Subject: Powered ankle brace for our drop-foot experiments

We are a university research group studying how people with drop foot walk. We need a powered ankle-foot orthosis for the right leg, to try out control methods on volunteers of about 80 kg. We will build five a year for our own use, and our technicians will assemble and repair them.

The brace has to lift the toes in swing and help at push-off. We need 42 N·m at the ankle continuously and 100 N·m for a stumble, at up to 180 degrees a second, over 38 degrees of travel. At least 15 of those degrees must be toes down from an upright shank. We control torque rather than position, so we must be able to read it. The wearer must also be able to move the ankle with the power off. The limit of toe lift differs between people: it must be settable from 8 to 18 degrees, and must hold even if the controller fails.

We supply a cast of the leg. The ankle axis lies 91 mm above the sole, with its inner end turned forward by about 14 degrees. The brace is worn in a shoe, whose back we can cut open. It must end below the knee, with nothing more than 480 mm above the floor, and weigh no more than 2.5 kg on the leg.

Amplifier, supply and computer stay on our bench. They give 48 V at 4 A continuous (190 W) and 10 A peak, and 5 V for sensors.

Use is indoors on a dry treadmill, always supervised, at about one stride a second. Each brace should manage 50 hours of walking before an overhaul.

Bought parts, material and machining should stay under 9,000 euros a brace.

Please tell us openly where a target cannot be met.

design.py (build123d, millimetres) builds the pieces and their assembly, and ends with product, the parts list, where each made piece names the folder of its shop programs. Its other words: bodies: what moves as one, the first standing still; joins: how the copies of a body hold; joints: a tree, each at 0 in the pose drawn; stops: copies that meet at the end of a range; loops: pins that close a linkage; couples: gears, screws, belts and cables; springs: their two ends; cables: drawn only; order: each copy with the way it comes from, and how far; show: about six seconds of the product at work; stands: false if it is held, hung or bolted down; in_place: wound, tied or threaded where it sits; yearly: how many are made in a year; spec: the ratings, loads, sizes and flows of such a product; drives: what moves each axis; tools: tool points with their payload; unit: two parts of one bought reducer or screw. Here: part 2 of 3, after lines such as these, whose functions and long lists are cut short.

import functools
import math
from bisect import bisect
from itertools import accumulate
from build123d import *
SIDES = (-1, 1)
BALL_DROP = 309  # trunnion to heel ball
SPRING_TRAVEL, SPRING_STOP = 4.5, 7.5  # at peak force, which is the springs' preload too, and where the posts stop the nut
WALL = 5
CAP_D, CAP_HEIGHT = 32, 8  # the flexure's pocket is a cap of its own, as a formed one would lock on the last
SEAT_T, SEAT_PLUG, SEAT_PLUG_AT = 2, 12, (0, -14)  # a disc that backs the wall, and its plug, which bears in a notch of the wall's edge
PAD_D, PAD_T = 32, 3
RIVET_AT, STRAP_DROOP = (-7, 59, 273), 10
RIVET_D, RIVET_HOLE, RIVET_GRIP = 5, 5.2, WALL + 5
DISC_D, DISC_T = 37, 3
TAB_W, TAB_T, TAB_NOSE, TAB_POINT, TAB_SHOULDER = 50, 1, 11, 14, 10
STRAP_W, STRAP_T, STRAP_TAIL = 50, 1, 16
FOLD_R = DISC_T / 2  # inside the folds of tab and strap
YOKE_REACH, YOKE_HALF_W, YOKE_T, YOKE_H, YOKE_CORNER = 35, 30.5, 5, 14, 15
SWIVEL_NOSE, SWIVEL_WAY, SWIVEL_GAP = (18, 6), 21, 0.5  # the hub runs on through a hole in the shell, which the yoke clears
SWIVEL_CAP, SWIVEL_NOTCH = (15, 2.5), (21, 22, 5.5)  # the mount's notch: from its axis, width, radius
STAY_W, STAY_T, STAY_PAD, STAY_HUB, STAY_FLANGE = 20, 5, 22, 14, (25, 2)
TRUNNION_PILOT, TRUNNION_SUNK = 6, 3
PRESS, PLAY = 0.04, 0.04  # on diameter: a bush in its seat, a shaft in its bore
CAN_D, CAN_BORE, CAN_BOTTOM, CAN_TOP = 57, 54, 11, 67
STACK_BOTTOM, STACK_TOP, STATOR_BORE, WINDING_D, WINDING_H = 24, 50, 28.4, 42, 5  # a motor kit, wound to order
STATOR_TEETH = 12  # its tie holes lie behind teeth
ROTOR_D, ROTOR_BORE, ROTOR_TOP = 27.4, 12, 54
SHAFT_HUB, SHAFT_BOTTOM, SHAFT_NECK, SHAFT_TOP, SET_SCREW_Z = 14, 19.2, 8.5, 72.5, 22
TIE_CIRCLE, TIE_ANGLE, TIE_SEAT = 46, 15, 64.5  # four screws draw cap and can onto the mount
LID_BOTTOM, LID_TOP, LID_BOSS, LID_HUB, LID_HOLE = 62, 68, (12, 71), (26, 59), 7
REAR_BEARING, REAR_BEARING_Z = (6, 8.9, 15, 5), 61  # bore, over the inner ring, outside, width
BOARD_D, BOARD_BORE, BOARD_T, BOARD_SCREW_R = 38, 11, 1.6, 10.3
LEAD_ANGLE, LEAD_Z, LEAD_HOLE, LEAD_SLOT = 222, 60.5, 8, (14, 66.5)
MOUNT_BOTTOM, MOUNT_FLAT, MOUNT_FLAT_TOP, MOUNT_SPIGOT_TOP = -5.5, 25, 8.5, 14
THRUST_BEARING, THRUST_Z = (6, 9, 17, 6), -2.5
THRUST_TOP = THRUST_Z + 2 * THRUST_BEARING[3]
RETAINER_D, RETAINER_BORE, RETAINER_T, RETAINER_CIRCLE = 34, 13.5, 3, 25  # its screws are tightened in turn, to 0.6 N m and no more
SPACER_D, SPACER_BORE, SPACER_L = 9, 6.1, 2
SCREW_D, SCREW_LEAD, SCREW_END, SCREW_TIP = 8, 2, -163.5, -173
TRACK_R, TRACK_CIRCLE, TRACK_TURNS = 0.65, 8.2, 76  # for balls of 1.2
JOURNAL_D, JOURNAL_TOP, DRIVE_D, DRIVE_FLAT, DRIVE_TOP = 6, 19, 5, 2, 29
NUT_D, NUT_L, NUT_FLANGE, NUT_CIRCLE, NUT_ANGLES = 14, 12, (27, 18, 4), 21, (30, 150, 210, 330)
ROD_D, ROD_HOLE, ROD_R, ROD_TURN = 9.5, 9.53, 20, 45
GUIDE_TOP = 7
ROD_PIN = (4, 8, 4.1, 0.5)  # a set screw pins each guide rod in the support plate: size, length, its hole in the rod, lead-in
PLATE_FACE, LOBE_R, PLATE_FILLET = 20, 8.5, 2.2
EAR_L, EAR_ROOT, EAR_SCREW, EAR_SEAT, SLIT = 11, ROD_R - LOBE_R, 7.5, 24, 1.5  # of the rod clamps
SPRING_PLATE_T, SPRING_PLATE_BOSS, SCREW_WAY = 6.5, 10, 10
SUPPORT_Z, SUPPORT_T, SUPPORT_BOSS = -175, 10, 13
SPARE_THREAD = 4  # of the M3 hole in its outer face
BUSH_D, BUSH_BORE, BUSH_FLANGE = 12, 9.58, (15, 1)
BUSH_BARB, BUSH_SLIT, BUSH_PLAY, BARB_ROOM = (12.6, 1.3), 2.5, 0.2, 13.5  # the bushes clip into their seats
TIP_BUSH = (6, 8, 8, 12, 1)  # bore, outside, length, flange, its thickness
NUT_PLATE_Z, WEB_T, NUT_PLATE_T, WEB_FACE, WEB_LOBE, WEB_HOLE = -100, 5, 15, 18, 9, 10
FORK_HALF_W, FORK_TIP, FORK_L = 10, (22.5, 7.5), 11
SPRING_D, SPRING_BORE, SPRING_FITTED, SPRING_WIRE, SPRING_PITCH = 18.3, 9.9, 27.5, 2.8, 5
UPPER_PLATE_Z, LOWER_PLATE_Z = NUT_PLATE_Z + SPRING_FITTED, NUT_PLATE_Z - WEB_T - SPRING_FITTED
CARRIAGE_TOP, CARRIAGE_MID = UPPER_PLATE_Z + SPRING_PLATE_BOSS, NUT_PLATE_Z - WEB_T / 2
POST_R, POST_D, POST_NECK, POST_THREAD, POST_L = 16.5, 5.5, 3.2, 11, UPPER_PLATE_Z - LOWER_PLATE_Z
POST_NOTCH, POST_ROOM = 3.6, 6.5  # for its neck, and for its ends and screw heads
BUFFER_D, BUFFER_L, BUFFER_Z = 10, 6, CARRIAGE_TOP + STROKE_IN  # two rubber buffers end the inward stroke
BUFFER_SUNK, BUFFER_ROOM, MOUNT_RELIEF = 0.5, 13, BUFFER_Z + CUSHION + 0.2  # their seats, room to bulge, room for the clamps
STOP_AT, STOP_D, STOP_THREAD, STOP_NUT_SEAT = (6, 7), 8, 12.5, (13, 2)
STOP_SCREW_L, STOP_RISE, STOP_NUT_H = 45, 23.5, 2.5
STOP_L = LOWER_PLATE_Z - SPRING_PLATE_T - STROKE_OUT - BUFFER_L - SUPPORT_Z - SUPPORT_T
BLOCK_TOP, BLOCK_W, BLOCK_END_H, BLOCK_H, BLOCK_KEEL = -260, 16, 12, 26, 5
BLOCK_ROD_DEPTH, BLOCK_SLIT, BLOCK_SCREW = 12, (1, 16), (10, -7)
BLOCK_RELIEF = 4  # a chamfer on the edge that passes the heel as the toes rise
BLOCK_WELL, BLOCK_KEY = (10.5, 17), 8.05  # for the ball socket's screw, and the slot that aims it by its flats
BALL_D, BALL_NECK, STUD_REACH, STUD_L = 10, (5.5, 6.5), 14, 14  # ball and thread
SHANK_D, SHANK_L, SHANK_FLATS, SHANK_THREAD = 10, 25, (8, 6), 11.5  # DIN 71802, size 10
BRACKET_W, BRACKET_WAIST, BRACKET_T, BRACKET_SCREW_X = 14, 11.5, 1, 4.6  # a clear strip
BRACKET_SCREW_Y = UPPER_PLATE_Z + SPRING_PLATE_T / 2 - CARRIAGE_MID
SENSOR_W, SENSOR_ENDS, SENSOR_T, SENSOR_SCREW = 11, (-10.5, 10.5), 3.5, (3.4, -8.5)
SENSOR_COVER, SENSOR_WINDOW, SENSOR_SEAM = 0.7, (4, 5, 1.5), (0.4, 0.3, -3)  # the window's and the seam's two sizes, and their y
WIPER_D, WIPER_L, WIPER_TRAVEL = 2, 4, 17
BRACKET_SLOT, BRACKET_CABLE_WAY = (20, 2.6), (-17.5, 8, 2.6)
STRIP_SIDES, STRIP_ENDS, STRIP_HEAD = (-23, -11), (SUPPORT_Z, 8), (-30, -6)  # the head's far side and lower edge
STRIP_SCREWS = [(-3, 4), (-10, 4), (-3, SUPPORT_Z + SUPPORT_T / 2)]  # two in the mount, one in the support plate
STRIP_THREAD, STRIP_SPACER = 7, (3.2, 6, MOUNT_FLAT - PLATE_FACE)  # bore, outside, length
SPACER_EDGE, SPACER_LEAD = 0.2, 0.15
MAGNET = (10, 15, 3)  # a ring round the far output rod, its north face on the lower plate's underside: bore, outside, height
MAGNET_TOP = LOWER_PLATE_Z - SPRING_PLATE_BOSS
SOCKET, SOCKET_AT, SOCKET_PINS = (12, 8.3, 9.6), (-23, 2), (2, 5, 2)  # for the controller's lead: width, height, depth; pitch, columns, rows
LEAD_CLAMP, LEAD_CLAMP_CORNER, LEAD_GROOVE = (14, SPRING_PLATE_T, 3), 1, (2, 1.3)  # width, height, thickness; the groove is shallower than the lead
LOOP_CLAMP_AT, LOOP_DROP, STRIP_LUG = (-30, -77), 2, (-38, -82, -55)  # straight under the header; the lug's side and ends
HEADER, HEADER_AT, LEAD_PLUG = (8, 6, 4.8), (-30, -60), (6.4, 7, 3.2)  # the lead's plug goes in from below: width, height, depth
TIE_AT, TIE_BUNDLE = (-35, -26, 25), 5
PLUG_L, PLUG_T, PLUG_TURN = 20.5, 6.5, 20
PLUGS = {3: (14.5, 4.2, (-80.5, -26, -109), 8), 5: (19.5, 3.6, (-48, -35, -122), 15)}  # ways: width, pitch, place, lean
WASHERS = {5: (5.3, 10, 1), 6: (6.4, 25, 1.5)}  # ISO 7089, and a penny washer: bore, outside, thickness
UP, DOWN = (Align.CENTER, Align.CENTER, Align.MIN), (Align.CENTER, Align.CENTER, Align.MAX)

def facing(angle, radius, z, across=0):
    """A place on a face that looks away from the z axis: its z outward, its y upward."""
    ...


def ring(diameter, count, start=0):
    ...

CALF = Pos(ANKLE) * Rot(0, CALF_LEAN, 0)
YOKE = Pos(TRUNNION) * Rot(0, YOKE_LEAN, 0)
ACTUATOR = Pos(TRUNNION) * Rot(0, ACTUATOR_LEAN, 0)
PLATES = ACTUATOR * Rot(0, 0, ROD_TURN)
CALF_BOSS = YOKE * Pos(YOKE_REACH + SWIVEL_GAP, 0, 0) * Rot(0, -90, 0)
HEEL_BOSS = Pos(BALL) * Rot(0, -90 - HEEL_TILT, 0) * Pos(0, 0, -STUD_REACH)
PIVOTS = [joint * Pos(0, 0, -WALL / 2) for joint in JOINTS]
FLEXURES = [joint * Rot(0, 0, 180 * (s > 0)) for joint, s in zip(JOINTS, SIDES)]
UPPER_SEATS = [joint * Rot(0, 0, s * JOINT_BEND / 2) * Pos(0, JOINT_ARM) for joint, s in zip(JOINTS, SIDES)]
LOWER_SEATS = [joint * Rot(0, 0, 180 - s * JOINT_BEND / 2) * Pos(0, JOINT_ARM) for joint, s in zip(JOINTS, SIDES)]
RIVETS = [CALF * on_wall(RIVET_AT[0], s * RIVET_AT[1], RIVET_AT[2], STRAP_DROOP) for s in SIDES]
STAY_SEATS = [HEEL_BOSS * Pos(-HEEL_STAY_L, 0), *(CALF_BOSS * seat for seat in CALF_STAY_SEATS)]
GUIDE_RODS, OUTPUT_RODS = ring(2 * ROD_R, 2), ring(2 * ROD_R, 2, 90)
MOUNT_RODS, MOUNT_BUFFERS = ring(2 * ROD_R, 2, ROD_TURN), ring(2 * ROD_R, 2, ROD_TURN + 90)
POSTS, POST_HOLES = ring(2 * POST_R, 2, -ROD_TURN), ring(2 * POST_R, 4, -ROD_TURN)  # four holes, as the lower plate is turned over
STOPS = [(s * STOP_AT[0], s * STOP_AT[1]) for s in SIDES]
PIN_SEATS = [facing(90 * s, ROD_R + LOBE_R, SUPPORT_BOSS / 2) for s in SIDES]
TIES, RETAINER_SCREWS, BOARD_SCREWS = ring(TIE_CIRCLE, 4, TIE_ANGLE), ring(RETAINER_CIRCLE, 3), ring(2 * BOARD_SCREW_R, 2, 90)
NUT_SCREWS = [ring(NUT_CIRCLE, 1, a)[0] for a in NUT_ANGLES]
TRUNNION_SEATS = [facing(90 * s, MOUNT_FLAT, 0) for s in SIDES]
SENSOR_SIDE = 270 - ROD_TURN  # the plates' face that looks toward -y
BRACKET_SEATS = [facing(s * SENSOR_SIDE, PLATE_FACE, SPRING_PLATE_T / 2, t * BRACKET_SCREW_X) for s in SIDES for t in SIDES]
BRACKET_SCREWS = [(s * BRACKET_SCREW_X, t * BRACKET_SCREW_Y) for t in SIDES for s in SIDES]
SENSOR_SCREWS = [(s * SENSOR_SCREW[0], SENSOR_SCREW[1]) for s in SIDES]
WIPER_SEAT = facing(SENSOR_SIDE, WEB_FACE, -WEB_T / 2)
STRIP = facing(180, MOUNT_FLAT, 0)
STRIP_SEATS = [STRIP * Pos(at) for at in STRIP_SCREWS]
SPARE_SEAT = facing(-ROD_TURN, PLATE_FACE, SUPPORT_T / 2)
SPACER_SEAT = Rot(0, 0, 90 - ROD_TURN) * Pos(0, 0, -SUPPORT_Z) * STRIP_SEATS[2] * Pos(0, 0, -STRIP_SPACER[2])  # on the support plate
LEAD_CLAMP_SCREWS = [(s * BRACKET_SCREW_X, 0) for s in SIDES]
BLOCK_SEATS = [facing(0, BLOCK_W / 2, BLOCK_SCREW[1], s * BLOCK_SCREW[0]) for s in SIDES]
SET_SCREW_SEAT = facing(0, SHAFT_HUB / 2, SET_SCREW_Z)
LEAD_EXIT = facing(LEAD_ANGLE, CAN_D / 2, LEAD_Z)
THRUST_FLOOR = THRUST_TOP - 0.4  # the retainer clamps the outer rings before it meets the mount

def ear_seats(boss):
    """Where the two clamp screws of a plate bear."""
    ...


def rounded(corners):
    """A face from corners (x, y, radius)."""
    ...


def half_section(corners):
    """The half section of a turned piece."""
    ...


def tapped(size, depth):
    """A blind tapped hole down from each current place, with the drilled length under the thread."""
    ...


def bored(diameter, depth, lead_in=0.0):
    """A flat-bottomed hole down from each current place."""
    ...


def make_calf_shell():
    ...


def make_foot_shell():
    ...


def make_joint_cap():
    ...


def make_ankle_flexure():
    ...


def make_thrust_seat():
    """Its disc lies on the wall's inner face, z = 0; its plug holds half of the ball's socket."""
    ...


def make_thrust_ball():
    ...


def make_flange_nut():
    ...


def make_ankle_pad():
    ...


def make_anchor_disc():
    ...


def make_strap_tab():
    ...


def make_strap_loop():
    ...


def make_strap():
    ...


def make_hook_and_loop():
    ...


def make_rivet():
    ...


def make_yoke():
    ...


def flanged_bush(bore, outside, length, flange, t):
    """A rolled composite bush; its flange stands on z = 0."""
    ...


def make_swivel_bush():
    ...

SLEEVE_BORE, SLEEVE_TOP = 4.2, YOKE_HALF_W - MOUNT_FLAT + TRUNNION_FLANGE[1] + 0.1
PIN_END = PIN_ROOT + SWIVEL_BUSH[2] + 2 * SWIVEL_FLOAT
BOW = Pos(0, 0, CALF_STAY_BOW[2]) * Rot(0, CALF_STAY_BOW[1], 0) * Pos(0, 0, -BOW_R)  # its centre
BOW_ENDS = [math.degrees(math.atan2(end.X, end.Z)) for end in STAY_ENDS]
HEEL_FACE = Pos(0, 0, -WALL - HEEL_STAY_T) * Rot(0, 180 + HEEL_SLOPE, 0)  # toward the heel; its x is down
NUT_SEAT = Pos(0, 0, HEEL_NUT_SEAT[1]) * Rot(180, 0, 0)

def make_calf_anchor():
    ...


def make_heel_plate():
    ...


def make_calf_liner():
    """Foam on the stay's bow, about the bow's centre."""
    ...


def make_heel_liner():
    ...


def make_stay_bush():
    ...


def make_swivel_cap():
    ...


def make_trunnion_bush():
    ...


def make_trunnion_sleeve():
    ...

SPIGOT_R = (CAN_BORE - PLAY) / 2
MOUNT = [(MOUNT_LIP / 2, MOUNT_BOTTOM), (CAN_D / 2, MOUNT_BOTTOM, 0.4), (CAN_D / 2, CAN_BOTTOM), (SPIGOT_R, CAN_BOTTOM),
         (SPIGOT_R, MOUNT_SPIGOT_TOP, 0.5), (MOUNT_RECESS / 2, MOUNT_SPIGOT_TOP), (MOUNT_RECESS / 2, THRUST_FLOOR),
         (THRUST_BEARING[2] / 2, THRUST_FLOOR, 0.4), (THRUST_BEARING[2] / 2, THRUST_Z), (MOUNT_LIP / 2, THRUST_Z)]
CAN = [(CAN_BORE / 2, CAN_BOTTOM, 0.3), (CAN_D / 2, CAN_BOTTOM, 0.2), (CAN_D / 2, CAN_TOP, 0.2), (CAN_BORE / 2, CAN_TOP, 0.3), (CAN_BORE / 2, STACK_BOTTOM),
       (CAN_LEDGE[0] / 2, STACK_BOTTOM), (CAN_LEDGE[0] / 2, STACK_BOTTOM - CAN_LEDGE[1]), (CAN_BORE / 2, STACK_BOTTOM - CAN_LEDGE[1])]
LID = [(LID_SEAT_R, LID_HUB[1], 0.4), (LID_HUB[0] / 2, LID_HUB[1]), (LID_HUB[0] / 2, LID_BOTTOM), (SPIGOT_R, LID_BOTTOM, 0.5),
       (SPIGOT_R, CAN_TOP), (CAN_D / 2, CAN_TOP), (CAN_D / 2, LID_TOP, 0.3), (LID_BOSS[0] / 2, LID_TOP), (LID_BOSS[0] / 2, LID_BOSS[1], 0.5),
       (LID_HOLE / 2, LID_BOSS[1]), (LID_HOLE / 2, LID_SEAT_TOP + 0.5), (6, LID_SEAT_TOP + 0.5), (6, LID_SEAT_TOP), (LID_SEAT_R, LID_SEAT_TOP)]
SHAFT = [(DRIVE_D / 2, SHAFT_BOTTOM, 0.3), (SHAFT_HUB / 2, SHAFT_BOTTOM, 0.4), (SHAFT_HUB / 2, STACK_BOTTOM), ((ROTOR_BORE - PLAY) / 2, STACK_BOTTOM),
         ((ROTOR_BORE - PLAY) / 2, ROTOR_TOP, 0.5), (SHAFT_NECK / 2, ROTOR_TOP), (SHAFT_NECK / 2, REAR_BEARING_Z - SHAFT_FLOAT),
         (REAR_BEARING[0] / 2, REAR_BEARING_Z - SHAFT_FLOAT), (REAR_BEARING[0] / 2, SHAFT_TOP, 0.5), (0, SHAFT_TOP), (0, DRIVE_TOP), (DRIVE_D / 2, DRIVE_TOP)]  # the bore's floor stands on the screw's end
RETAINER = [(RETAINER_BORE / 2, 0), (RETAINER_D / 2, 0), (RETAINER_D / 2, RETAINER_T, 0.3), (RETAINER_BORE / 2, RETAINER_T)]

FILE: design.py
SPACER = [(SPACER_BORE / 2, 0), (SPACER_D / 2, 0), (SPACER_D / 2, SPACER_L, 0.2), (SPACER_BORE / 2, SPACER_L)]
COUNTERSINK = 6.8  # for M3
TIE_THREAD, RETAINER_THREAD, TRUNNION_THREAD, BOARD_THREAD = 5.5, 6, 7.5, 4.2  # depths


def mount_flats():
    """What is left below the flange: flats for the yoke's arms and back, a notch for its hub, and a flat for the stroke board."""
    start, width, radius = SWIVEL_NOTCH
    with BuildSketch() as left:
        with Locations((MOUNT_FLAT, 0)):
            Rectangle(CAN_D + 10, 2 * MOUNT_FLAT, align=(Align.MAX, Align.CENTER))
        with Locations((start, 0)):
            RectangleRounded(CAN_D, width, radius, align=(Align.MIN, Align.CENTER), mode=Mode.SUBTRACT)
        with Locations((-MOUNT_FLAT, -radius - 1)):
            RectangleRounded(CAN_D, CAN_D, radius, align=(Align.MAX, Align.MIN), mode=Mode.SUBTRACT)
    return left.sketch


def mount_relief():
    """Room for the upper plate's clamps and the heads of its post screws."""
    with BuildSketch() as relief:
        add(Rot(0, 0, ROD_TURN) * offset(clamp_bosses(), 0.6, mode=Mode.PRIVATE))
        with Locations(*ring(2 * POST_R, 2)):
            Circle(POST_ROOM / 2 + 0.25)
    return relief.sketch


def make_motor_mount():
    with BuildPart() as mount:
        revolve(half_section(MOUNT), Axis.Z)
        with BuildSketch(Plane.XY.offset(MOUNT_FLAT_TOP)):
            Circle(CAN_D)
            add(mount_flats(), mode=Mode.SUBTRACT)
        extrude(amount=MOUNT_BOTTOM - MOUNT_FLAT_TOP, mode=Mode.SUBTRACT)
        extrude(Pos(0, 0, MOUNT_BOTTOM) * mount_relief(), MOUNT_RELIEF - MOUNT_BOTTOM, dir=(0, 0, 1), mode=Mode.SUBTRACT)
        with Locations(*[Pos(x, y, MOUNT_BOTTOM) * Rot(180, 0, 0) for x, y in MOUNT_RODS]):
            bored(BUSH_FLANGE[0] + 1, BUSH_FLANGE[1])
            with Locations((0, 0, -BUSH_FLANGE[1])):
                bored(ROD_HOLE, GUIDE_TOP - MOUNT_BOTTOM - BUSH_FLANGE[1], 0.3)
        with Locations(*[Pos(x, y, MOUNT_BOTTOM) * Rot(180, 0, 0) for x, y in MOUNT_BUFFERS]):
            bored(BUFFER_ROOM, BUFFER_Z + BUFFER_L - BUFFER_SUNK - MOUNT_BOTTOM)
            bored(BUFFER_D, BUFFER_Z + BUFFER_L - MOUNT_BOTTOM)
        with Locations(*[(x, y, MOUNT_SPIGOT_TOP) for x, y in TIES]):
            tapped(3, TIE_THREAD)
        with Locations(*[(x, y, THRUST_FLOOR) for x, y in RETAINER_SCREWS]):
            tapped(3, RETAINER_THREAD)
        with Locations(*TRUNNION_SEATS):
            bored(TRUNNION_PILOT, TRUNNION_SUNK, 0.3)
            tapped(4, TRUNNION_SUNK + TRUNNION_THREAD)
        with Locations(*STRIP_SEATS[:2]):
            tapped(3, STRIP_THREAD)
    return mount.part


def make_bearing_retainer():
    with BuildPart() as retainer:
        revolve(half_section(RETAINER), Axis.Z)
        with Locations(*[(x, y, RETAINER_T) for x, y in RETAINER_SCREWS]):
            CounterSinkHole(3.4 / 2, COUNTERSINK / 2, counter_sink_angle=90)
    return retainer.part


def make_bearing_spacer():
    with BuildPart() as spacer:
        revolve(half_section(SPACER), Axis.Z)
    return spacer.part


def make_motor_can():
    with BuildPart() as can:
        revolve(half_section(CAN), Axis.Z)
        with Locations(LEAD_EXIT):
            Cylinder(LEAD_HOLE / 2, 8, mode=Mode.SUBTRACT)
    return can.part


def lead_slot():
    """The way through the cap for the leads and their grommet."""
    half = LEAD_SLOT[0] / 2
    return Rot(0, 0, LEAD_ANGLE) * rounded([(LID_HUB[0] / 2 + 0.5, -half, 3.5), (CAN_D, -half, 0), (CAN_D, half, 0), (LID_HUB[0] / 2 + 0.5, half, 3.5)])


def make_motor_cap():
    with BuildPart() as cap:
        revolve(half_section(LID), Axis.Z)
        extrude(Pos(0, 0, LID_BOTTOM) * lead_slot(), LEAD_SLOT[1] - LID_BOTTOM, dir=(0, 0, 1), mode=Mode.SUBTRACT)
        with Locations(*[(x, y, LID_TOP) for x, y in TIES]):
            CounterBoreHole(3.4 / 2, 6 / 2, LID_TOP - TIE_SEAT)
        with Locations(*[Rot(0, 0, LEAD_ANGLE) * Pos(x, y, LID_HUB[1]) * Rot(180, 0, 0) for x, y in BOARD_SCREWS]):
            tapped(2, BOARD_THREAD)
    return cap.part


def make_rotor_shaft():
    with BuildPart() as shaft:
        revolve(half_section(SHAFT), Axis.Z)
        with Locations(SET_SCREW_SEAT):
            bored(3, SHAFT_HUB / 2)
    return shaft.part


def make_hall_board():
    with BuildPart() as board:
        with BuildSketch():
            Circle(BOARD_D / 2)
            Circle(BOARD_BORE / 2, mode=Mode.SUBTRACT)
            with Locations(*BOARD_SCREWS):
                Circle(2.2 / 2, mode=Mode.SUBTRACT)
        extrude(amount=BOARD_T)
    return board.part


def make_stator_stack():
    with BuildPart() as stack:
        with BuildSketch(Plane.XY.offset(STACK_BOTTOM)):
            Circle(SPIGOT_R)
            Circle(STATOR_BORE / 2, mode=Mode.SUBTRACT)
            with PolarLocations(STATOR_BORE / 2, STATOR_TEETH):
                Rectangle(2.4, 1.4, mode=Mode.SUBTRACT)  # slot mouths
            with Locations(*TIES):
                Circle(3.4 / 2, mode=Mode.SUBTRACT)
        extrude(amount=STACK_TOP - STACK_BOTTOM)
    return stack.part


def make_stator_windings():
    inner, outer = STATOR_BORE / 2 + 1.5, WINDING_D / 2
    with BuildPart() as windings:
        for face, end in ((STACK_BOTTOM, STACK_BOTTOM - WINDING_H), (STACK_TOP, STACK_TOP + WINDING_H)):
            revolve(half_section([(inner, face), (outer, face), (outer, end, 0.5), (inner, end, 1.5)]), Axis.Z)
            with Locations((0, 0, end)):
                with PolarLocations((inner + outer) / 2, STATOR_TEETH):
                    Box(8, 0.8, 1.5 * WINDING_H, mode=Mode.SUBTRACT)  # between the coils
    return windings.part


def make_rotor_magnets():
    with BuildPart() as rotor:
        with BuildSketch(Plane.XY.offset(STACK_BOTTOM)):
            Circle(ROTOR_D / 2)
            Circle(ROTOR_BORE / 2, mode=Mode.SUBTRACT)
            with PolarLocations(ROTOR_D / 2, 8):
                Rectangle(6, 0.6, mode=Mode.SUBTRACT)  # between the eight poles
        extrude(amount=ROTOR_TOP - STACK_BOTTOM)
    return rotor.part


def make_grommet():
    wall = (CAN_D - CAN_BORE) / 2
    with BuildPart() as grommet:
        revolve(half_section([(2.5, 1.8, 0.3), (2.5, -wall - 1.8, 0.3), (6, -wall - 1.8, 0.7), (6, -wall, 0.6), (LEAD_HOLE / 2, -wall),
                              (LEAD_HOLE / 2, 0), (6, 0, 0.6), (6, 1.8, 0.7)]), Axis.Z)
    return grommet.part


def make_inner_ring(bearing):
    bore, over, _, width = bearing
    with BuildPart() as inner:
        revolve(half_section([(bore / 2, 0), (over / 2, 0), (over / 2, width), (bore / 2, width)]), Axis.Z)
    return inner.part


def make_outer_ring(bearing):
    _, over, outside, width = bearing
    with BuildPart() as outer:
        revolve(half_section([(over / 2 + 0.05, 0), (outside / 2, 0, 0.3), (outside / 2, width, 0.3), (over / 2 + 0.05, width)]), Axis.Z)
    return outer.part


# ---- Screw, rods and plates
def ball_track():
    """One turn of the groove."""
    with BuildPart() as turn:
        with BuildLine():
            helix = Helix(SCREW_LEAD, SCREW_LEAD, TRACK_CIRCLE / 2)
        with BuildSketch(Plane(helix @ 0, x_dir=(1, 0, 0), z_dir=(0, 1, 0))):
            Circle(TRACK_R)
        sweep(is_frenet=True)
    return turn.part


def make_ball_screw():
    tip, journal, drive = TIP_BUSH[0] / 2 - 0.02, JOURNAL_D / 2, DRIVE_D / 2 - 0.01
    with BuildPart() as screw:
        revolve(half_section([(0, SCREW_TIP), (tip, SCREW_TIP, 0.5), (tip, SCREW_END), (SCREW_D / 2, SCREW_END, 0.4), (SCREW_D / 2, THRUST_Z), (journal, THRUST_Z),
                              (journal, JOURNAL_TOP, 0.4), (drive, JOURNAL_TOP), (drive, DRIVE_TOP, 0.8), (0, DRIVE_TOP)]), Axis.Z)
        with Locations((DRIVE_FLAT, 0, SET_SCREW_Z)):
            Box(2, DRIVE_D, 5, align=(Align.MIN, Align.CENTER, Align.CENTER), mode=Mode.SUBTRACT)  # flat for the set screw
        with Locations(*[(0, 0, SCREW_END + SCREW_LEAD * (k + 1)) for k in range(TRACK_TURNS)]):
            add(ball_track(), mode=Mode.SUBTRACT)
    return screw.part


def make_ball_nut():
    across, flats, t = NUT_FLANGE
    with BuildPart() as nut:
        Cylinder(across / 2, t, align=UP)
        Box(across, flats, t, align=UP, mode=Mode.INTERSECT)
        with Locations(*NUT_SCREWS):
            Hole(3.4 / 2)
        Cylinder(NUT_D / 2 - 0.01, NUT_L, align=DOWN)
        chamfer(nut.edges().sort_by(Axis.Z)[0], 0.8)
        Hole(SCREW_D / 2 + 0.2)
        with Locations((0, 0, t), (0, 0, -NUT_L)):
            Cylinder(5.5, 2, mode=Mode.SUBTRACT)  # seats of the wipers
    return nut.part


def make_rod(length):
    with BuildPart() as rod:
        Cylinder(ROD_D / 2, length, align=DOWN)
        chamfer(rod.edges().filter_by(GeomType.CIRCLE), 0.5)
    return rod.part


def make_guide_rod():
    with BuildPart() as rod:
        add(make_rod(GUIDE_TOP - SUPPORT_Z))
        with Locations(facing(0, ROD_D / 2, SUPPORT_Z + SUPPORT_BOSS / 2 - GUIDE_TOP)):
            bored(ROD_PIN[2], ROD_D / 2)
            Cone(ROD_PIN[2] / 2, ROD_PIN[2] / 2 + 2 * ROD_PIN[3], 2 * ROD_PIN[3], align=DOWN, mode=Mode.SUBTRACT)
    return rod.part


def clamp_bosses(back=LOBE_R):
    """Round each clamped rod, with the ear for its screw; with no back, the ears alone."""
    top = ROD_R + LOBE_R
    with BuildSketch() as bosses:
        add(rounded([(-back, EAR_ROOT, back), (EAR_L, EAR_ROOT, 1.5), (EAR_L, top, 1.5), (-back, top, back)]))
        mirror(about=Plane.XZ)
    return bosses.sketch


def plate_outline():
    with BuildSketch() as outline:
        Rectangle(2 * PLATE_FACE, 2 * PLATE_FACE, rotation=45)
        with Locations(*GUIDE_RODS, *OUTPUT_RODS):
            Circle(LOBE_R)
        add(clamp_bosses(0))
        fillet([v for v in outline.vertices() if abs(abs(v.X) + abs(v.Y) - PLATE_FACE * math.sqrt(2)) < 0.01], PLATE_FILLET)
    return outline.sketch


EAR_THREAD, BRACKET_THREAD, SPACER_THREAD = 11, 4, 6  # depths


def clamp_plate(thickness, boss, centre_hole):
    """A plate that is clamped on the two rods along y and has bush seats for the two along x."""
    with BuildPart() as plate:
        extrude(plate_outline(), thickness)
        extrude(Pos(0, 0, thickness) * clamp_bosses(), boss - thickness, dir=(0, 0, 1))
        for points, diameter, top in ((GUIDE_RODS, BUSH_D, thickness), (OUTPUT_RODS, ROD_HOLE, boss), ([(0, 0)], centre_hole, thickness)):
            with Locations(*[(x, y, top) for x, y in points], *[Pos(x, y) * Rot(180, 0, 0) for x, y in points]):
                bored(diameter, top, 0.3)
        with Locations(*OUTPUT_RODS):
            Box(EAR_L + 1, SLIT, boss, align=(Align.MIN, Align.CENTER, Align.MIN), mode=Mode.SUBTRACT)
        with Locations(*ear_seats(boss)):
            Cylinder(6 / 2, LOBE_R, align=UP, mode=Mode.SUBTRACT)
            bored(3.4, EAR_SEAT - ROD_R)
            tapped(3, EAR_THREAD)
    return plate.part


def make_spring_plate():
    with BuildPart() as plate:
        add(clamp_plate(SPRING_PLATE_T, SPRING_PLATE_BOSS, SCREW_WAY))
        with Locations(*BRACKET_SEATS):  # on two faces, as the lower plate is turned over
            tapped(2, BRACKET_THREAD)
        with Locations(*[(x, y, SPRING_PLATE_BOSS) for x, y in POST_HOLES]):
            CounterBoreHole(3.4 / 2, 6 / 2, SPRING_PLATE_BOSS - SPRING_PLATE_T)
    return plate.part


POST_END = (POST_L - WEB_T) / 2 - SPRING_STOP
POST = [(0, 0), (POST_D / 2, 0), (POST_D / 2, POST_END), (POST_NECK / 2, POST_END), (POST_NECK / 2, POST_L - POST_END),
        (POST_D / 2, POST_L - POST_END), (POST_D / 2, POST_L), (0, POST_L)]


def make_spring_post():
    with BuildPart() as post:
        revolve(half_section(POST), Axis.Z)
        with Locations(Rot(180, 0, 0), Pos(0, 0, POST_L)):
            tapped(3, POST_THREAD)
    return post.part


def make_support_plate():
    with BuildPart() as plate:
        add(clamp_plate(SUPPORT_T, SUPPORT_BOSS, TIP_BUSH[1]))
        with Locations(*[Pos(at) * Rot(180, 0, 0) for at in GUIDE_RODS]):
            bored(BARB_ROOM, SUPPORT_T - SPRING_PLATE_T)
        with Locations((0, 0, SUPPORT_T)):
            bored(TIP_BUSH[3] + 0.2, TIP_BUSH[4])
        with Locations(*[Pos(at) * Rot(180, 0, 0) for at in STOPS]):
            CounterBoreHole(5 / 2, STOP_NUT_SEAT[0] / 2, STOP_NUT_SEAT[1])  # tapped M5
        with Locations(*PIN_SEATS):
            bored(ROD_PIN[0], LOBE_R)  # tapped
        with Locations(SPACER_SEAT):
            tapped(3, SPACER_THREAD)
        with Locations(SPARE_SEAT):
            tapped(3, SPARE_THREAD)
    return plate.part


STOP_CAP = [(0, 0), (STOP_D / 2, 0, 0.3), (STOP_D / 2, STOP_L), (0, STOP_L)]


def make_stop_cap():
    with BuildPart() as cap:
        revolve(half_section(STOP_CAP), Axis.Z)
        with Locations(Rot(180, 0, 0)):
            tapped(5, STOP_THREAD)
    return cap.part


def make_stop_pad():
    with BuildPart() as pad:
        Cylinder(STOP_D / 2, BUFFER_L, align=UP)
    return pad.part


FORK_ROOT, NUT_THREAD = WEB_FACE * math.sqrt(2) - FORK_HALF_W, 7


def nut_plate_outline():
    (tip, half), apex = FORK_TIP, FORK_ROOT + FORK_HALF_W
    right = [(0, -apex), (FORK_ROOT, -FORK_HALF_W), (tip, -half), (tip, half), (FORK_ROOT, FORK_HALF_W)]
    with BuildSketch() as outline:
        Polygon(*right, *[(-x, -y) for x, y in right], align=None)
        with Locations(*OUTPUT_RODS):
            Circle(WEB_LOBE)
        fillet([v for v in outline.vertices() if 1 < abs(v.X) < FORK_ROOT + 1 and abs(abs(v.X) + abs(v.Y) - apex) < 0.01], PLATE_FILLET)
    return outline.sketch


def post_notches():
    with BuildSketch() as notches:
        with PolarLocations(POST_R + POST_NOTCH, 2, -ROD_TURN):
            SlotCenterToCenter(2 * POST_NOTCH, POST_NOTCH)
    return notches.sketch


def make_nut_plate():
    with BuildPart() as plate:
        extrude(nut_plate_outline(), -NUT_PLATE_T)
        with Locations(*[(0, s * (FORK_HALF_W + ROD_R / 2), -WEB_T) for s in SIDES]):
            Box(2 * ROD_R, ROD_R, NUT_PLATE_T, align=DOWN, mode=Mode.SUBTRACT)  # room for the lower springs
        with Locations(*[(s * (FORK_ROOT + ROD_R / 2), 0) for s in SIDES]):
            Box(ROD_R, 2 * ROD_R, NUT_PLATE_T - FORK_L, align=DOWN, mode=Mode.SUBTRACT)  # steps down to the forks
        bored(NUT_D, NUT_PLATE_T, 0.3)
        with Locations(*GUIDE_RODS):
            Hole(BUSH_D / 2)
            bored(BARB_ROOM, NUT_PLATE_T - FORK_L)
        with Locations(*OUTPUT_RODS):
            Hole(WEB_HOLE / 2)
        extrude(post_notches(), -NUT_PLATE_T, mode=Mode.SUBTRACT)
        with Locations(*[(x, y, -WEB_T) for x, y in POSTS]):
            bored(POST_ROOM, NUT_PLATE_T)
        with Locations(*NUT_SCREWS):
            tapped(3, NUT_THREAD)
        with Locations(WIPER_SEAT):
            bored(WIPER_D, WIPER_L)
    return plate.part


def bush_section(seat):
    """The flange stands on z = 0, and the barb catches beyond a seat of that length."""
    bore, body, barb, flange, catch = BUSH_BORE / 2, (BUSH_D - PLAY) / 2, BUSH_BARB[0] / 2, BUSH_FLANGE[0] / 2, -seat - BUSH_PLAY
    end = catch - BUSH_BARB[1]
    return [(bore, end), (body - 0.3, end), (barb, catch - 0.3), (barb, catch), (body, catch), (body, 0), (flange, 0), (flange, BUSH_FLANGE[1]), (bore, BUSH_FLANGE[1])]


def clip_bush(seat):
    with BuildPart() as bush:
        revolve(half_section(bush_section(seat)), Axis.Z)
        Box(BUSH_D, BUSH_SLIT, 3 * seat, align=(Align.MIN, Align.CENTER, Align.CENTER), mode=Mode.SUBTRACT)
    return bush.part


def make_rod_bush():
    return clip_bush(SPRING_PLATE_T)


def make_fork_bush():
    return clip_bush(FORK_L)


def make_tip_bush():
    return flanged_bush(*TIP_BUSH)


def make_die_spring():
    mean = (SPRING_D + SPRING_BORE) / 4
    with BuildPart() as spring:
        with BuildLine():
            coil = Helix(SPRING_PITCH, SPRING_FITTED + 2 * SPRING_WIRE, mean, center=(0, 0, -SPRING_WIRE))
        with BuildSketch(Plane(coil @ 0, x_dir=(1, 0, 0), z_dir=(0, 1, 0))):
            RectangleRounded((SPRING_D - SPRING_BORE) / 2, SPRING_WIRE, 1)
        sweep(is_frenet=True)
        Box(2 * SPRING_D, 2 * SPRING_D, SPRING_FITTED, align=UP, mode=Mode.INTERSECT)  # ground ends
    return spring.part


def make_stop_buffer():
    with BuildPart() as buffer:
        Cylinder(BUFFER_D / 2, BUFFER_L, align=UP)
    return buffer.part


BLOCK_HALF_L, BLOCK_HEAD, BLOCK_HEAD_DEPTH, SHANK_SEAT = ROD_R + BLOCK_W / 2, 9, 5, BALL_DROP + BLOCK_TOP - SHANK_L


def block_side():
    right = [(BLOCK_KEEL, -BLOCK_H), (BLOCK_HALF_L, -BLOCK_END_H), (BLOCK_HALF_L, 0)]
    with BuildSketch() as side:
        Polygon(*right, *[(-y, z) for y, z in right[::-1]], align=None)
    return side.sketch


def block_plan():
    with BuildSketch() as plan:
        SlotCenterToCenter(2 * ROD_R, BLOCK_W, rotation=90)
    return plan.sketch


def make_output_block():
    with BuildPart() as block:
        extrude(Plane.YZ * block_side(), BLOCK_W / 2, both=True)
        chamfer(block.edges().group_by(Axis.X)[-1].sort_by(Axis.Y)[1], BLOCK_RELIEF)
        extrude(block_plan(), -BLOCK_H, mode=Mode.INTERSECT)
        with Locations(*OUTPUT_RODS):
            bored(ROD_HOLE, BLOCK_ROD_DEPTH, 0.3)
        Box(BLOCK_SLIT[0], 3 * BLOCK_HALF_L, BLOCK_SLIT[1], align=DOWN, mode=Mode.SUBTRACT)
        with Locations(*BLOCK_SEATS):
            bored(BLOCK_HEAD, BLOCK_HEAD_DEPTH)
            bored(5.5, BLOCK_W / 2)
            bored(5, BLOCK_W)  # tapped M5 in the far jaw
        CounterBoreHole(6.1 / 2, BLOCK_WELL[0] / 2, BLOCK_WELL[1])
        with Locations(Pos(0, 0, -SHANK_SEAT) * Rot(0, 0, -ROD_TURN)):
            Box(3 * BLOCK_W, BLOCK_KEY, BLOCK_H, align=DOWN, mode=Mode.SUBTRACT)
    return block.part

def make_ball_socket():
    r, (flats, flats_l) = SHANK_D / 2, SHANK_FLATS
    with BuildPart() as socket:
        revolve(half_section([(0, -9), (5, -9, 0.8), (6.5, -4), (6.5, 3.5), (r, 7), (r, SHANK_L, 0.3), (0, SHANK_L)]), Axis.Z)
        with Locations(*[(0, s * (flats / 2 + 1), SHANK_L) for s in SIDES]):
            Box(SHANK_D, 2, flats_l, align=DOWN, mode=Mode.SUBTRACT)
        with Locations((0, 0, SHANK_L)):
            tapped(6, SHANK_THREAD)
        Sphere(BALL_D / 2 + 0.03, mode=Mode.SUBTRACT)
        with Locations(Pos(3, 0, 0) * Rot(0, 90, 0)):
            Cone(3.9, 5.6, 4, align=UP, mode=Mode.SUBTRACT)  # mouth, for 18 degrees each way
    return socket.part


def make_ball_stud():
    seat = WASHERS[6][2]
    with BuildPart() as stud:
        revolve(half_section([(0, seat - STUD_L), (3, seat - STUD_L, 0.6), (3, seat), (5, seat), (5, seat + 0.6), (BALL_NECK[1] / 2, seat + 0.6), (BALL_NECK[1] / 2, 5),
                              (BALL_NECK[0] / 2, STUD_REACH - 3.5), (0, STUD_REACH - 3.5)]), Axis.Z)
        with BuildSketch(Plane.XY.offset(seat + 0.6)):
            RegularPolygon(4, 6, major_radius=False, rotation=30)
        extrude(amount=3)
        with Locations((0, 0, STUD_REACH)):
            Sphere(BALL_D / 2)
    return stud.part


# ---- Sensors, plugs
def bracket_outline():
    end, neck = BRACKET_SCREW_Y + SPRING_PLATE_T / 2, BRACKET_SCREW_Y - SPRING_PLATE_T / 2
    quarter = [(BRACKET_WAIST / 2, neck - 3, 2), (BRACKET_W / 2, neck, 2), (BRACKET_W / 2, end, 1)]
    right = [(x, -y, r) for x, y, r in quarter[::-1]] + quarter
    with BuildSketch() as outline:
        add(rounded(right + [(-x, -y, r) for x, y, r in right]))
        SlotOverall(*BRACKET_SLOT, rotation=90, mode=Mode.SUBTRACT)
        with Locations((0, BRACKET_CABLE_WAY[0])):
            SlotOverall(*BRACKET_CABLE_WAY[1:], rotation=90, mode=Mode.SUBTRACT)
        with Locations(*BRACKET_SCREWS):
            Circle(2.2 / 2, mode=Mode.SUBTRACT)
        with Locations(*SENSOR_SCREWS):
            Circle(1.8 / 2, mode=Mode.SUBTRACT)
    return outline.sketch


def make_sensor_bracket():
    with BuildPart() as bracket:
        extrude(bracket_outline(), BRACKET_T, dir=(0, 0, 1))
    return bracket.part


def make_sensor_body():
    low, high = SENSOR_ENDS
    with BuildPart() as body:
        with BuildSketch():
            with Locations((0, (low + high) / 2)):
                RectangleRounded(SENSOR_W, high - low, 0.8)
            with Locations(*SENSOR_SCREWS):
                Circle(1.8 / 2, mode=Mode.SUBTRACT)
        extrude(amount=SENSOR_T)
        Box(3.1, WIPER_TRAVEL + WIPER_D, SENSOR_T - SENSOR_COVER, align=UP, mode=Mode.SUBTRACT)  # the wiper's track
        with Locations((0, SENSOR_WINDOW[2], SENSOR_T)):
            Box(*SENSOR_WINDOW[:2], SENSOR_COVER + 0.3, align=DOWN, mode=Mode.SUBTRACT)
        with Locations((0, SENSOR_SEAM[2], SENSOR_T)):
            Box(SENSOR_W, *SENSOR_SEAM[:2], align=DOWN, mode=Mode.SUBTRACT)
    return body.part


def make_sensor_wiper():
    with BuildPart() as wiper:
        Box(3, WIPER_D, SENSOR_T - SENSOR_COVER - 0.1, align=UP)
        Cylinder((WIPER_D - PLAY) / 2, BRACKET_T + PLATE_FACE - WEB_FACE + WIPER_L - 1, align=DOWN)
    return wiper.part


def strip_outline():
    """A head on the mount, a lug for the loop's fixed end, and a foot on the support plate."""
    (far, near), (bottom, top), (head, chin), (lug, low, high) = STRIP_SIDES, STRIP_ENDS, STRIP_HEAD, STRIP_LUG
    toe, instep = STRIP_SCREWS[0][0] + 4, bottom + SUPPORT_T
    return rounded([(toe, top, 2), (head, top, 2), (head, chin, 2), (far, chin + head - far, 3), (far, high, 2), (lug, high, 2), (lug, low, 2), (far, low, 2),
                    (far, bottom, 2), (toe, bottom, 2), (toe, instep, 2), (near, instep, 3), (near, chin, 3), (toe, chin, 2)])


LOOP_SCREWS = [(LOOP_CLAMP_AT[0] + x, LOOP_CLAMP_AT[1]) for x, _ in LEAD_CLAMP_SCREWS]


def make_stroke_board():
    with BuildPart() as board:
        extrude(strip_outline(), BOARD_T, dir=(0, 0, 1))
        for points, diameter in ((STRIP_SCREWS, 3.2), (LOOP_SCREWS, 2.2)):
            with Locations(*points):
                Hole(diameter / 2)
    return board.part


def make_stroke_magnet():
    bore, outside, height = MAGNET
    with BuildPart() as magnet:
        Cylinder(outside / 2, height, align=DOWN)
        Hole(bore / 2)
    return magnet.part


def make_strip_spacer():
    bore, outside, length = STRIP_SPACER
    with BuildPart() as sleeve:
        Cylinder(outside / 2, length, align=UP)
        chamfer(sleeve.edges().filter_by(GeomType.CIRCLE), SPACER_EDGE)
        Cylinder(bore / 2, length, align=UP, mode=Mode.SUBTRACT)
        chamfer(sleeve.edges().filter_by(GeomType.CIRCLE).sort_by(SortBy.RADIUS)[:2], SPACER_LEAD)
    return sleeve.part


def make_lead_clamp():
    (wide, high, thick), (groove, depth) = LEAD_CLAMP, LEAD_GROOVE
    with BuildPart() as clamp:
        with BuildSketch():
            RectangleRounded(wide, high, LEAD_CLAMP_CORNER)
            with Locations(*LEAD_CLAMP_SCREWS):
                Circle(2.2 / 2, mode=Mode.SUBTRACT)
        extrude(amount=thick)
        Box(groove, high, depth, align=UP, mode=Mode.SUBTRACT)
    return clamp.part


def make_sensor_socket():
    (wide, high, deep), (pitch, columns, rows) = SOCKET, SOCKET_PINS
    with BuildPart() as socket:
        Box(wide, high, deep, align=UP)
        with Locations((0, 0, deep)):
            Box(wide - 1.4, high - 1.6, deep - 2.5, align=DOWN, mode=Mode.SUBTRACT)
            with Locations((0, -high / 2)):
                Box(3, 3, deep - 2.5, align=DOWN, mode=Mode.SUBTRACT)  # keyway
        with BuildSketch(Plane.YZ):  # the catch for the plug's latch, with its ramp
            Polygon((high / 2, deep - 3.5), (high / 2 + 1, deep - 3.5), (high / 2, deep - 1), align=None)
        extrude(amount=2, both=True)
        with GridLocations(pitch, pitch, columns, rows):
            Box(0.5, 0.5, deep - 2, align=UP)  # pins
    return socket.part


def make_lead_header():
    wide, high, deep = HEADER
    with BuildPart() as header:
        Box(wide, high, deep, align=UP)
        with Locations((0, -high / 2, deep / 2)):
            Box(LEAD_PLUG[0] + 0.1, 2 * (high - 1.5), LEAD_PLUG[2] + 0.1, mode=Mode.SUBTRACT)
    return header.part


def make_lead_plug():
    """Its nose is at y = 0."""
    wide, high, deep = LEAD_PLUG
    with BuildPart() as plug:
        Box(wide, high, deep, align=(Align.CENTER, Align.MAX, Align.CENTER))
        chamfer(plug.edges().group_by(Axis.Y)[-1], 0.4)
    return plug.part


def make_plug(ways):
    width, pitch = PLUGS[ways][:2]
    half = width / 2
    with BuildPart() as plug:
        Box(width, PLUG_T, PLUG_L, align=DOWN)
        chamfer(plug.edges().filter_by(Axis.Z).group_by(Axis.X)[-1], 1)  # key
        with BuildSketch(Plane.XZ):  # latching ears
            for s in SIDES:
                add(rounded([(s * x, z, 0) for x, z in [(half - 1, -14), (half + 2.5, -10.5), (half + 3, -12), (half + 6.5, -11), (half + 6, -8),
                                                        (half + 3.5, -5), (half + 1.5, -5.5), (half + 1.2, -9), (half - 1, -11.5)]]))
        extrude(amount=1.5, both=True)
        with Locations((0, 0, -PLUG_L)):
            with GridLocations(pitch, 0, ways, 1):
                Cylinder(1.4, 9, align=UP, mode=Mode.SUBTRACT)
                Cylinder(0.8, 9, align=UP)  # pins
    return plug.part


def make_cable_tie():
    r = TIE_BUNDLE / 2
    with BuildPart() as tie:
        Cylinder(r + 1, 2.5)
        with Locations((r + 2, 0, 0)):
            Box(3.6, 5, 4.7)
        fillet(tie.edges().filter_by(Axis.Y).group_by(Axis.X)[-1], 1)
        Hole(r)
    return tie.part


# ---- Standard screws, nuts and washers
def make_screw(size, length, head, socket):
    """head: its half section above the bearing face; socket: across flats and depth."""
    with BuildPart() as screw:
        top = head[-1][1]
        revolve(half_section([(0, -length), (size / 2, -length, 0.12 * size), *head, (0, top)]), Axis.Z)
        with BuildSketch(Plane.XY.offset(top)):
            RegularPolygon(socket[0] / 2, 6, major_radius=False)
        extrude(amount=-socket[1], mode=Mode.SUBTRACT)
    return screw.part


def make_cap_screw(size, length):
    head, key = {1.6: (3, 1.5), 2: (3.8, 1.5), 3: (5.5, 2.5), 5: (8.5, 4), 6: (10, 5)}[size]
    return make_screw(size, length, [(size / 2, 0), (head / 2, 0), (head / 2, size, size / 10)], (key, 0.55 * size))


def make_button_screw(size, length):
    head, high, key = {4: (7.6, 2.2, 2.5)}[size]
    dome = [(head / 2 * r, high * z) for r, z in ((1, 0), (1, 0.15), (0.9, 0.4), (0.7, 0.74), (0.42, 1))]
    return make_screw(size, length, [(size / 2, 0), *dome], (key, 0.6 * high))


def make_countersunk_screw(size, length):
    return make_screw(size, length, [(size / 2, -0.62 * size), (1.12 * size, 0)], {3: (2, 1.3), 4: (2.5, 1.7), 5: (3, 2.2)}[size])


def make_set_screw(size, length):
    return make_screw(size, length, [(size / 2, 0)], (size / 2, size / 2))


def make_nut(size, flats, high):
    bore, r, edge = size / 2, flats / 2, 0.07 * flats
    with BuildPart() as nut:
        with BuildSketch():
            RegularPolygon(r, 6, major_radius=False)
        extrude(amount=high)
        revolve(half_section([(bore, 0), (r, 0), (1.2 * r, edge), (1.2 * r, high - edge), (r, high), (bore, high)]), Axis.Z, mode=Mode.INTERSECT)
    return nut.part


def make_lock_nut():
    with BuildPart() as nut:
        add(make_nut(6, 10, 5.2))
        revolve(half_section([(3, 5.2), (4.7, 5.2), (4.7, 7, 0.7), (3, 7)]), Axis.Z)  # collar with the locking ring
    return nut.part


def make_washer(size):
    bore, outside, t = WASHERS[size]
    with BuildPart() as washer:
        Cylinder(outside / 2, t, align=UP)
        Hole(bore / 2)
    return washer.part


# ---- Assembly
SEATS = UPPER_SEATS + LOWER_SEATS
STRAP = CALF * Pos(RIVET_AT[0], 0, RIVET_AT[2]) * Rot(0, STRAP_DROOP, 0)
UPPER_PLATE, LOWER_PLATE = PLATES * Pos(0, 0, UPPER_PLATE_Z), PLATES * Pos(0, 0, LOWER_PLATE_Z) * Rot(180, 0, 0)
SUPPORT = PLATES * Pos(0, 0, SUPPORT_Z) * Rot(0, 0, -90)
NUT_PLATE, BLOCK = PLATES * Pos(0, 0, NUT_PLATE_Z), PLATES * Pos(0, 0, BLOCK_TOP)
BRACKET = PLATES * facing(SENSOR_SIDE, PLATE_FACE, CARRIAGE_MID)
BOARD = ACTUATOR * Rot(0, 0, LEAD_ANGLE) * Pos(0, 0, LID_HUB[1]) * Rot(180, 0, 0)
STROKE_BOARD = ACTUATOR * STRIP
STRIP_SCREW_PLACES = [ACTUATOR * seat * Pos(0, 0, BOARD_T) for seat in STRIP_SEATS]
SENSOR_SOCKET, LEAD_HEADER = STROKE_BOARD * Pos(*SOCKET_AT, BOARD_T), STROKE_BOARD * Pos(HEADER_AT) * Rot(0, 180, 0)
LEAD_PLUG_PLACE = LEAD_HEADER * Pos(0, HEADER[1] / 2 - 1.5, HEADER[2] / 2)
LEAD_CLAMPS = [ACTUATOR * facing(180, PLATE_FACE, LOWER_PLATE_Z - SPRING_PLATE_T / 2), STROKE_BOARD * Pos(LOOP_CLAMP_AT) * Rot(0, 180, 0)]
SWIVEL_END, CALF_LINER = CALF_BOSS * Pos(0, 0, PIN_END), CALF_BOSS * BOW * Rot(0, sum(BOW_ENDS) / 2, 0)
SWIVEL_BUSH_SEAT = YOKE * facing(0, YOKE_REACH + SWIVEL_NOSE[1], 0)
PLUG_PLACES = {ways: ACTUATOR * Pos(at) * Rot(0, 0, PLUG_TURN) * Rot(0, lean, 0) for ways, (_, _, at, lean) in PLUGS.items()}
CABLE_TIE = ACTUATOR * Pos(TIE_AT) * Rot(0, 0, PLUG_TURN) * Rot(0, 27, 0)
GUIDE_L, OUTPUT_L = GUIDE_TOP - SUPPORT_Z, CARRIAGE_TOP - BLOCK_TOP + BLOCK_ROD_DEPTH
SPRING_SEATS = [PLATES * Pos(x, y, z) for z in (NUT_PLATE_Z, LOWER_PLATE_Z) for x, y in OUTPUT_RODS]
PLATE_TOPS = [UPPER_PLATE * Pos(0, 0, SPRING_PLATE_T), LOWER_PLATE * Rot(180, 0, 0), SUPPORT * Pos(0, 0, SUPPORT_T)]
BUSH_SEATS = [Rot(0, 0, turn) * Pos(-ROD_R, 0) for turn in (180, 0)]  # slits toward the screw
BUSH_PLACES = [top * seat for top in PLATE_TOPS for seat in BUSH_SEATS]
CLAMP_PLACES = [*(plate * seat for plate in (UPPER_PLATE, LOWER_PLATE) for seat in ear_seats(SPRING_PLATE_BOSS)),
                *(SUPPORT * seat for seat in ear_seats(SUPPORT_BOSS))]
POST_PLACES = [PLATES * Pos(x, y, LOWER_PLATE_Z) for x, y in POSTS]
POST_SCREW_PLACES = [post * end * Pos(0, 0, SPRING_PLATE_T) for end in (Pos(0, 0, POST_L), Rot(180, 0, 0)) for post in POST_PLACES]
STOP_PLACES = [SUPPORT * Pos(x, y, SUPPORT_T) for x, y in STOPS]
STOP_NUT_PLACES = [SUPPORT * Pos(x, y, STOP_NUT_SEAT[1]) * Rot(180, 0, 0) for x, y in STOPS]


def along(z):
    return ACTUATOR * Pos(0, 0, z)


def copies(piece, places):
    return [place * piece for place in places]


if __name__ == "__main__":
    assembly = Compound(children=[
        Location() * make_foot_shell(),  # Foot shell-1
        CALF * make_calf_shell(),  # Calf shell-1
        *copies(make_ankle_flexure(), FLEXURES),  # Ankle flexure
        *copies(make_thrust_seat(), [seat * Pos(0, 0, -WALL) for seat in SEATS]),  # Thrust seat
        *copies(make_thrust_ball(), PIVOTS),  # Thrust ball
        *copies(make_joint_cap(), SEATS),  # Joint cap
        *copies(make_flange_nut(), [seat * Pos(0, 0, -WALL - SEAT_T) for seat in SEATS]),  # Flange nut
        *copies(make_button_screw(4, 10), [seat * Pos(0, 0, CAP_HEIGHT) for seat in SEATS]),  # Ankle screw
        *copies(make_ankle_pad(), [seat * Pos(0, 0, -WALL - SEAT_T - PAD_T) for seat in SEATS]),  # Ankle pad
        RIVETS[0] * make_strap_tab(),  # Strap tab-1
        RIVETS[0] * Pos(0, 0, TAB_T + FOLD_R) * make_strap_loop(),  # Strap loop-1
        *copies(make_anchor_disc(), [RIVETS[0] * Pos(0, 0, TAB_T), RIVETS[1]]),  # Anchor disc
        STRAP * make_strap(),  # Strap-1
        STRAP * make_hook_and_loop(),  # Hook and loop tape-1
        RIVETS[1] * Pos(0, 0, DISC_T + STRAP_T) * make_washer(5),  # Strap washer-1
        *copies(make_rivet(), [rivet * Pos(0, 0, RIVET_GRIP - WALL) for rivet in RIVETS]),  # Strap rivet
        HEEL_BOSS * make_heel_plate(),  # Heel plate-1
        HEEL_BOSS * make_ball_stud(),  # Ball stud-1
        HEEL_BOSS * make_washer(6),  # Stud washer-1
        HEEL_BOSS * NUT_SEAT * make_nut(6, 10, 5.2),  # Stud nut-1
        HEEL_BOSS * HEEL_FACE * make_heel_liner(),  # Heel liner-1
        CALF_BOSS * make_calf_anchor(),  # Calf anchor-1
        CALF_LINER * make_calf_liner(),  # Calf liner-1
        *copies(make_stay_bush(), STAY_SEATS),  # Stay bush
        *copies(make_countersunk_screw(5, 12), [seat * Pos(0, 0, STAY_FLANGE[1]) for seat in STAY_SEATS]),  # Stay screw
        YOKE * make_yoke(),  # Yoke-1
        SWIVEL_BUSH_SEAT * make_swivel_bush(),  # Swivel bush-1
        SWIVEL_END * make_swivel_cap(),  # Swivel cap-1
        SWIVEL_END * Pos(0, 0, SWIVEL_CAP[1]) * make_countersunk_screw(4, 8),  # Swivel screw-1
        *copies(make_trunnion_bush(), [YOKE * facing(90 * s, YOKE_HALF_W, 0) for s in SIDES]),  # Trunnion bush
        *copies(make_trunnion_sleeve(), [ACTUATOR * seat for seat in TRUNNION_SEATS]),  # Trunnion sleeve
        *copies(make_button_screw(4, 16), [ACTUATOR * seat * Pos(0, 0, SLEEVE_TOP) for seat in TRUNNION_SEATS]),  # Trunnion screw
        ACTUATOR * make_motor_mount(),  # Motor mount-1
        *copies(make_outer_ring(THRUST_BEARING), [along(THRUST_Z), along(THRUST_Z + THRUST_BEARING[3])]),  # Thrust bearing outer ring
        *copies(make_inner_ring(THRUST_BEARING), [along(THRUST_Z), along(THRUST_Z + THRUST_BEARING[3])]),  # Thrust bearing inner ring
        along(THRUST_TOP) * make_bearing_retainer(),  # Bearing retainer-1
        *copies(make_countersunk_screw(3, 8), [along(THRUST_TOP + RETAINER_T) * Pos(at) for at in RETAINER_SCREWS]),  # Retainer screw
        ACTUATOR * make_ball_screw(),  # Ball screw-1
        along(THRUST_TOP) * make_bearing_spacer(),  # Bearing spacer-1
        along(THRUST_TOP + SPACER_L) * make_lock_nut(),  # Lock nut-1
        ACTUATOR * make_rotor_shaft(),  # Rotor shaft-1
        ACTUATOR * facing(0, DRIVE_FLAT + 4, SET_SCREW_Z) * make_set_screw(3, 4),  # Set screw-1
        ACTUATOR * make_rotor_magnets(),  # Rotor magnets-1
        ACTUATOR * make_stator_stack(),  # Stator stack-1
        ACTUATOR * make_stator_windings(),  # Stator windings-1
        ACTUATOR * make_motor_can(),  # Motor can-1
        ACTUATOR * LEAD_EXIT * make_grommet(),  # Grommet-1
        ACTUATOR * make_motor_cap(),  # Motor cap-1
        along(REAR_BEARING_Z) * make_outer_ring(REAR_BEARING),  # Rear bearing outer ring-1
        along(REAR_BEARING_Z) * make_inner_ring(REAR_BEARING),  # Rear bearing inner ring-1
        BOARD * make_hall_board(),  # Hall board-1
        *copies(make_cap_screw(2, 5), [BOARD * Pos(x, y, BOARD_T) for x, y in BOARD_SCREWS]),  # Board screw
        *copies(make_cap_screw(3, 55), [along(TIE_SEAT) * Pos(at) for at in TIES]),  # Tie screw
        *copies(make_guide_rod(), [PLATES * Rot(0, 0, turn) * Pos(ROD_R, 0, GUIDE_TOP) for turn in (0, 180)]),  # Guide rod
        *copies(make_rod(OUTPUT_L), [PLATES * Pos(x, y, CARRIAGE_TOP) for x, y in OUTPUT_RODS]),  # Output rod
        *copies(make_spring_plate(), [UPPER_PLATE, LOWER_PLATE]),  # Spring plate
        *copies(make_spring_post(), POST_PLACES),  # Spring post
        *copies(make_cap_screw(3, 16), POST_SCREW_PLACES),  # Post screw
        SUPPORT * make_support_plate(),  # Support plate-1
        *copies(make_set_screw(*ROD_PIN[:2]), [SUPPORT * seat for seat in PIN_SEATS]),  # Rod screw
        *copies(make_rod_bush(), BUSH_PLACES),  # Rod bush
        *copies(make_cap_screw(3, 10), CLAMP_PLACES),  # Clamp screw
        SUPPORT * Pos(0, 0, SUPPORT_T - TIP_BUSH[4]) * make_tip_bush(),  # Tip bush-1
        *copies(make_stop_buffer(), [ACTUATOR * Pos(x, y, BUFFER_Z) for x, y in MOUNT_BUFFERS]),  # Stop buffer
        *copies(make_set_screw(5, STOP_SCREW_L), [place * Pos(0, 0, STOP_NUT_H + STOP_RISE) for place in STOP_NUT_PLACES]),  # Stop screw
        *copies(make_nut(5, 8, STOP_NUT_H), STOP_NUT_PLACES),  # Stop nut
        *copies(make_stop_cap(), STOP_PLACES),  # Stop cap
        *copies(make_stop_pad(), [place * Pos(0, 0, STOP_L) for place in STOP_PLACES]),  # Stop pad
        NUT_PLATE * make_nut_plate(),  # Nut plate-1
        NUT_PLATE * make_ball_nut(),  # Ball nut-1
        *copies(make_cap_screw(3, 10), [NUT_PLATE * Pos(x, y, NUT_FLANGE[2]) for x, y in NUT_SCREWS]),  # Nut screw
        *copies(make_fork_bush(), [NUT_PLATE * Pos(0, 0, -NUT_PLATE_T) * Rot(180, 0, 0) * seat for seat in BUSH_SEATS]),  # Fork bush
        *copies(make_die_spring(), SPRING_SEATS),  # Die spring
        BRACKET * make_sensor_bracket(),  # Sensor bracket-1
        *copies(make_cap_screw(2, 4), [BRACKET * Pos(x, y, BRACKET_T) for x, y in BRACKET_SCREWS]),  # Bracket screw
        BRACKET * Pos(0, 0, BRACKET_T) * make_sensor_body(),  # Potentiometer body-1
        BRACKET * Pos(0, 0, BRACKET_T) * make_sensor_wiper(),  # Potentiometer wiper-1
        *copies(make_cap_screw(1.6, 6), [BRACKET * Pos(*at, BRACKET_T + SENSOR_T) for at in SENSOR_SCREWS]),  # Sensor screw
        *copies(make_nut(1.6, 3.2, 1.3), [BRACKET * Pos(at) * Rot(180, 0, 0) for at in SENSOR_SCREWS]),  # Sensor nut
        PLATES * Pos(*OUTPUT_RODS[0], MAGNET_TOP) * make_stroke_magnet(),  # Stroke magnet-1
        STROKE_BOARD * make_stroke_board(),  # Stroke board-1
        *copies(make_cap_screw(3, 8), STRIP_SCREW_PLACES[:2]),  # Strip screw
        SUPPORT * SPACER_SEAT * make_strip_spacer(),  # Strip spacer-1
        STRIP_SCREW_PLACES[2] * make_cap_screw(3, 12),  # Spacer screw-1
        SENSOR_SOCKET * make_sensor_socket(),  # Sensor socket-1
        LEAD_HEADER * make_lead_header(),  # Lead header-1
        LEAD_PLUG_PLACE * make_lead_plug(),  # Lead plug-1
        *copies(make_lead_clamp(), LEAD_CLAMPS),  # Lead clamp
        *copies(make_cap_screw(2, 6), [LEAD_CLAMPS[0] * Pos(*at, LEAD_CLAMP[2]) for at in LEAD_CLAMP_SCREWS]),  # Saddle screw
        *copies(make_cap_screw(2, 8), [STROKE_BOARD * Pos(*at, BOARD_T) for at in LOOP_SCREWS]),  # Loop screw
        *copies(make_nut(2, 4, 1.6), [LEAD_CLAMPS[1] * Pos(*at, LEAD_CLAMP[2]) for at in LEAD_CLAMP_SCREWS]),  # Loop nut
        BLOCK * make_output_block(),  # Output block-1
        *copies(make_cap_screw(5, 10), [BLOCK * seat * Pos(0, 0, -BLOCK_HEAD_DEPTH) for seat in BLOCK_SEATS]),  # Block screw
        along(-BALL_DROP) * make_ball_socket(),  # Ball socket-1
        BLOCK * Pos(0, 0, -BLOCK_WELL[1]) * make_cap_screw(6, 16),  # Shank screw-1
        PLUG_PLACES[3] * make_plug(3),  # Phase plug-1
        PLUG_PLACES[5] * make_plug(5),  # Hall plug-1
        CABLE_TIE * make_cable_tie(),  # Cable tie-1
    ])


# ---- Leads
def cable(diameter, finish, stations):
    """stations: (body, place), each place with its z along the cable."""
    return {"d": diameter, "finish": finish, "through": [[body, list(place.position), list(Plane(place).z_dir)] for body, place in stations]}


def track(points, before, after, twist=0, start=0):
    """Places along points of the actuator's frame, each heading from its neighbour before to the one after, and twisted on."""
    points = [Vector(p) for p in (before, *points, after)]
    side = Vector(0, 1, 0).rotate(Axis.Z, LEAD_ANGLE)
    ways = [((b - a).normalized() + (c - b).normalized()).normalized() for a, b, c in zip(points, points[1:], points[2:])]
    return [ACTUATOR * Plane(at, side - way * side.dot(way), way).location * Rot(0, 0, start + twist * k) for k, (at, way) in enumerate(zip(points[1:], ways))]


PHASE_LAY = [(-1.5, -0.7), (0, -1.55), (1.5, -0.7)]  # in the grommet and the tie
HALL_LAY = [(-1.6, 0.9), (-0.7, 1.7), (0, 0.4), (0.7, 1.7), (1.6, 0.9)]
PHASE_RUN = [(-44.5, -26, 9), (-51, -26, -10), (-58, -26, -32), (-66, -26, -62)]
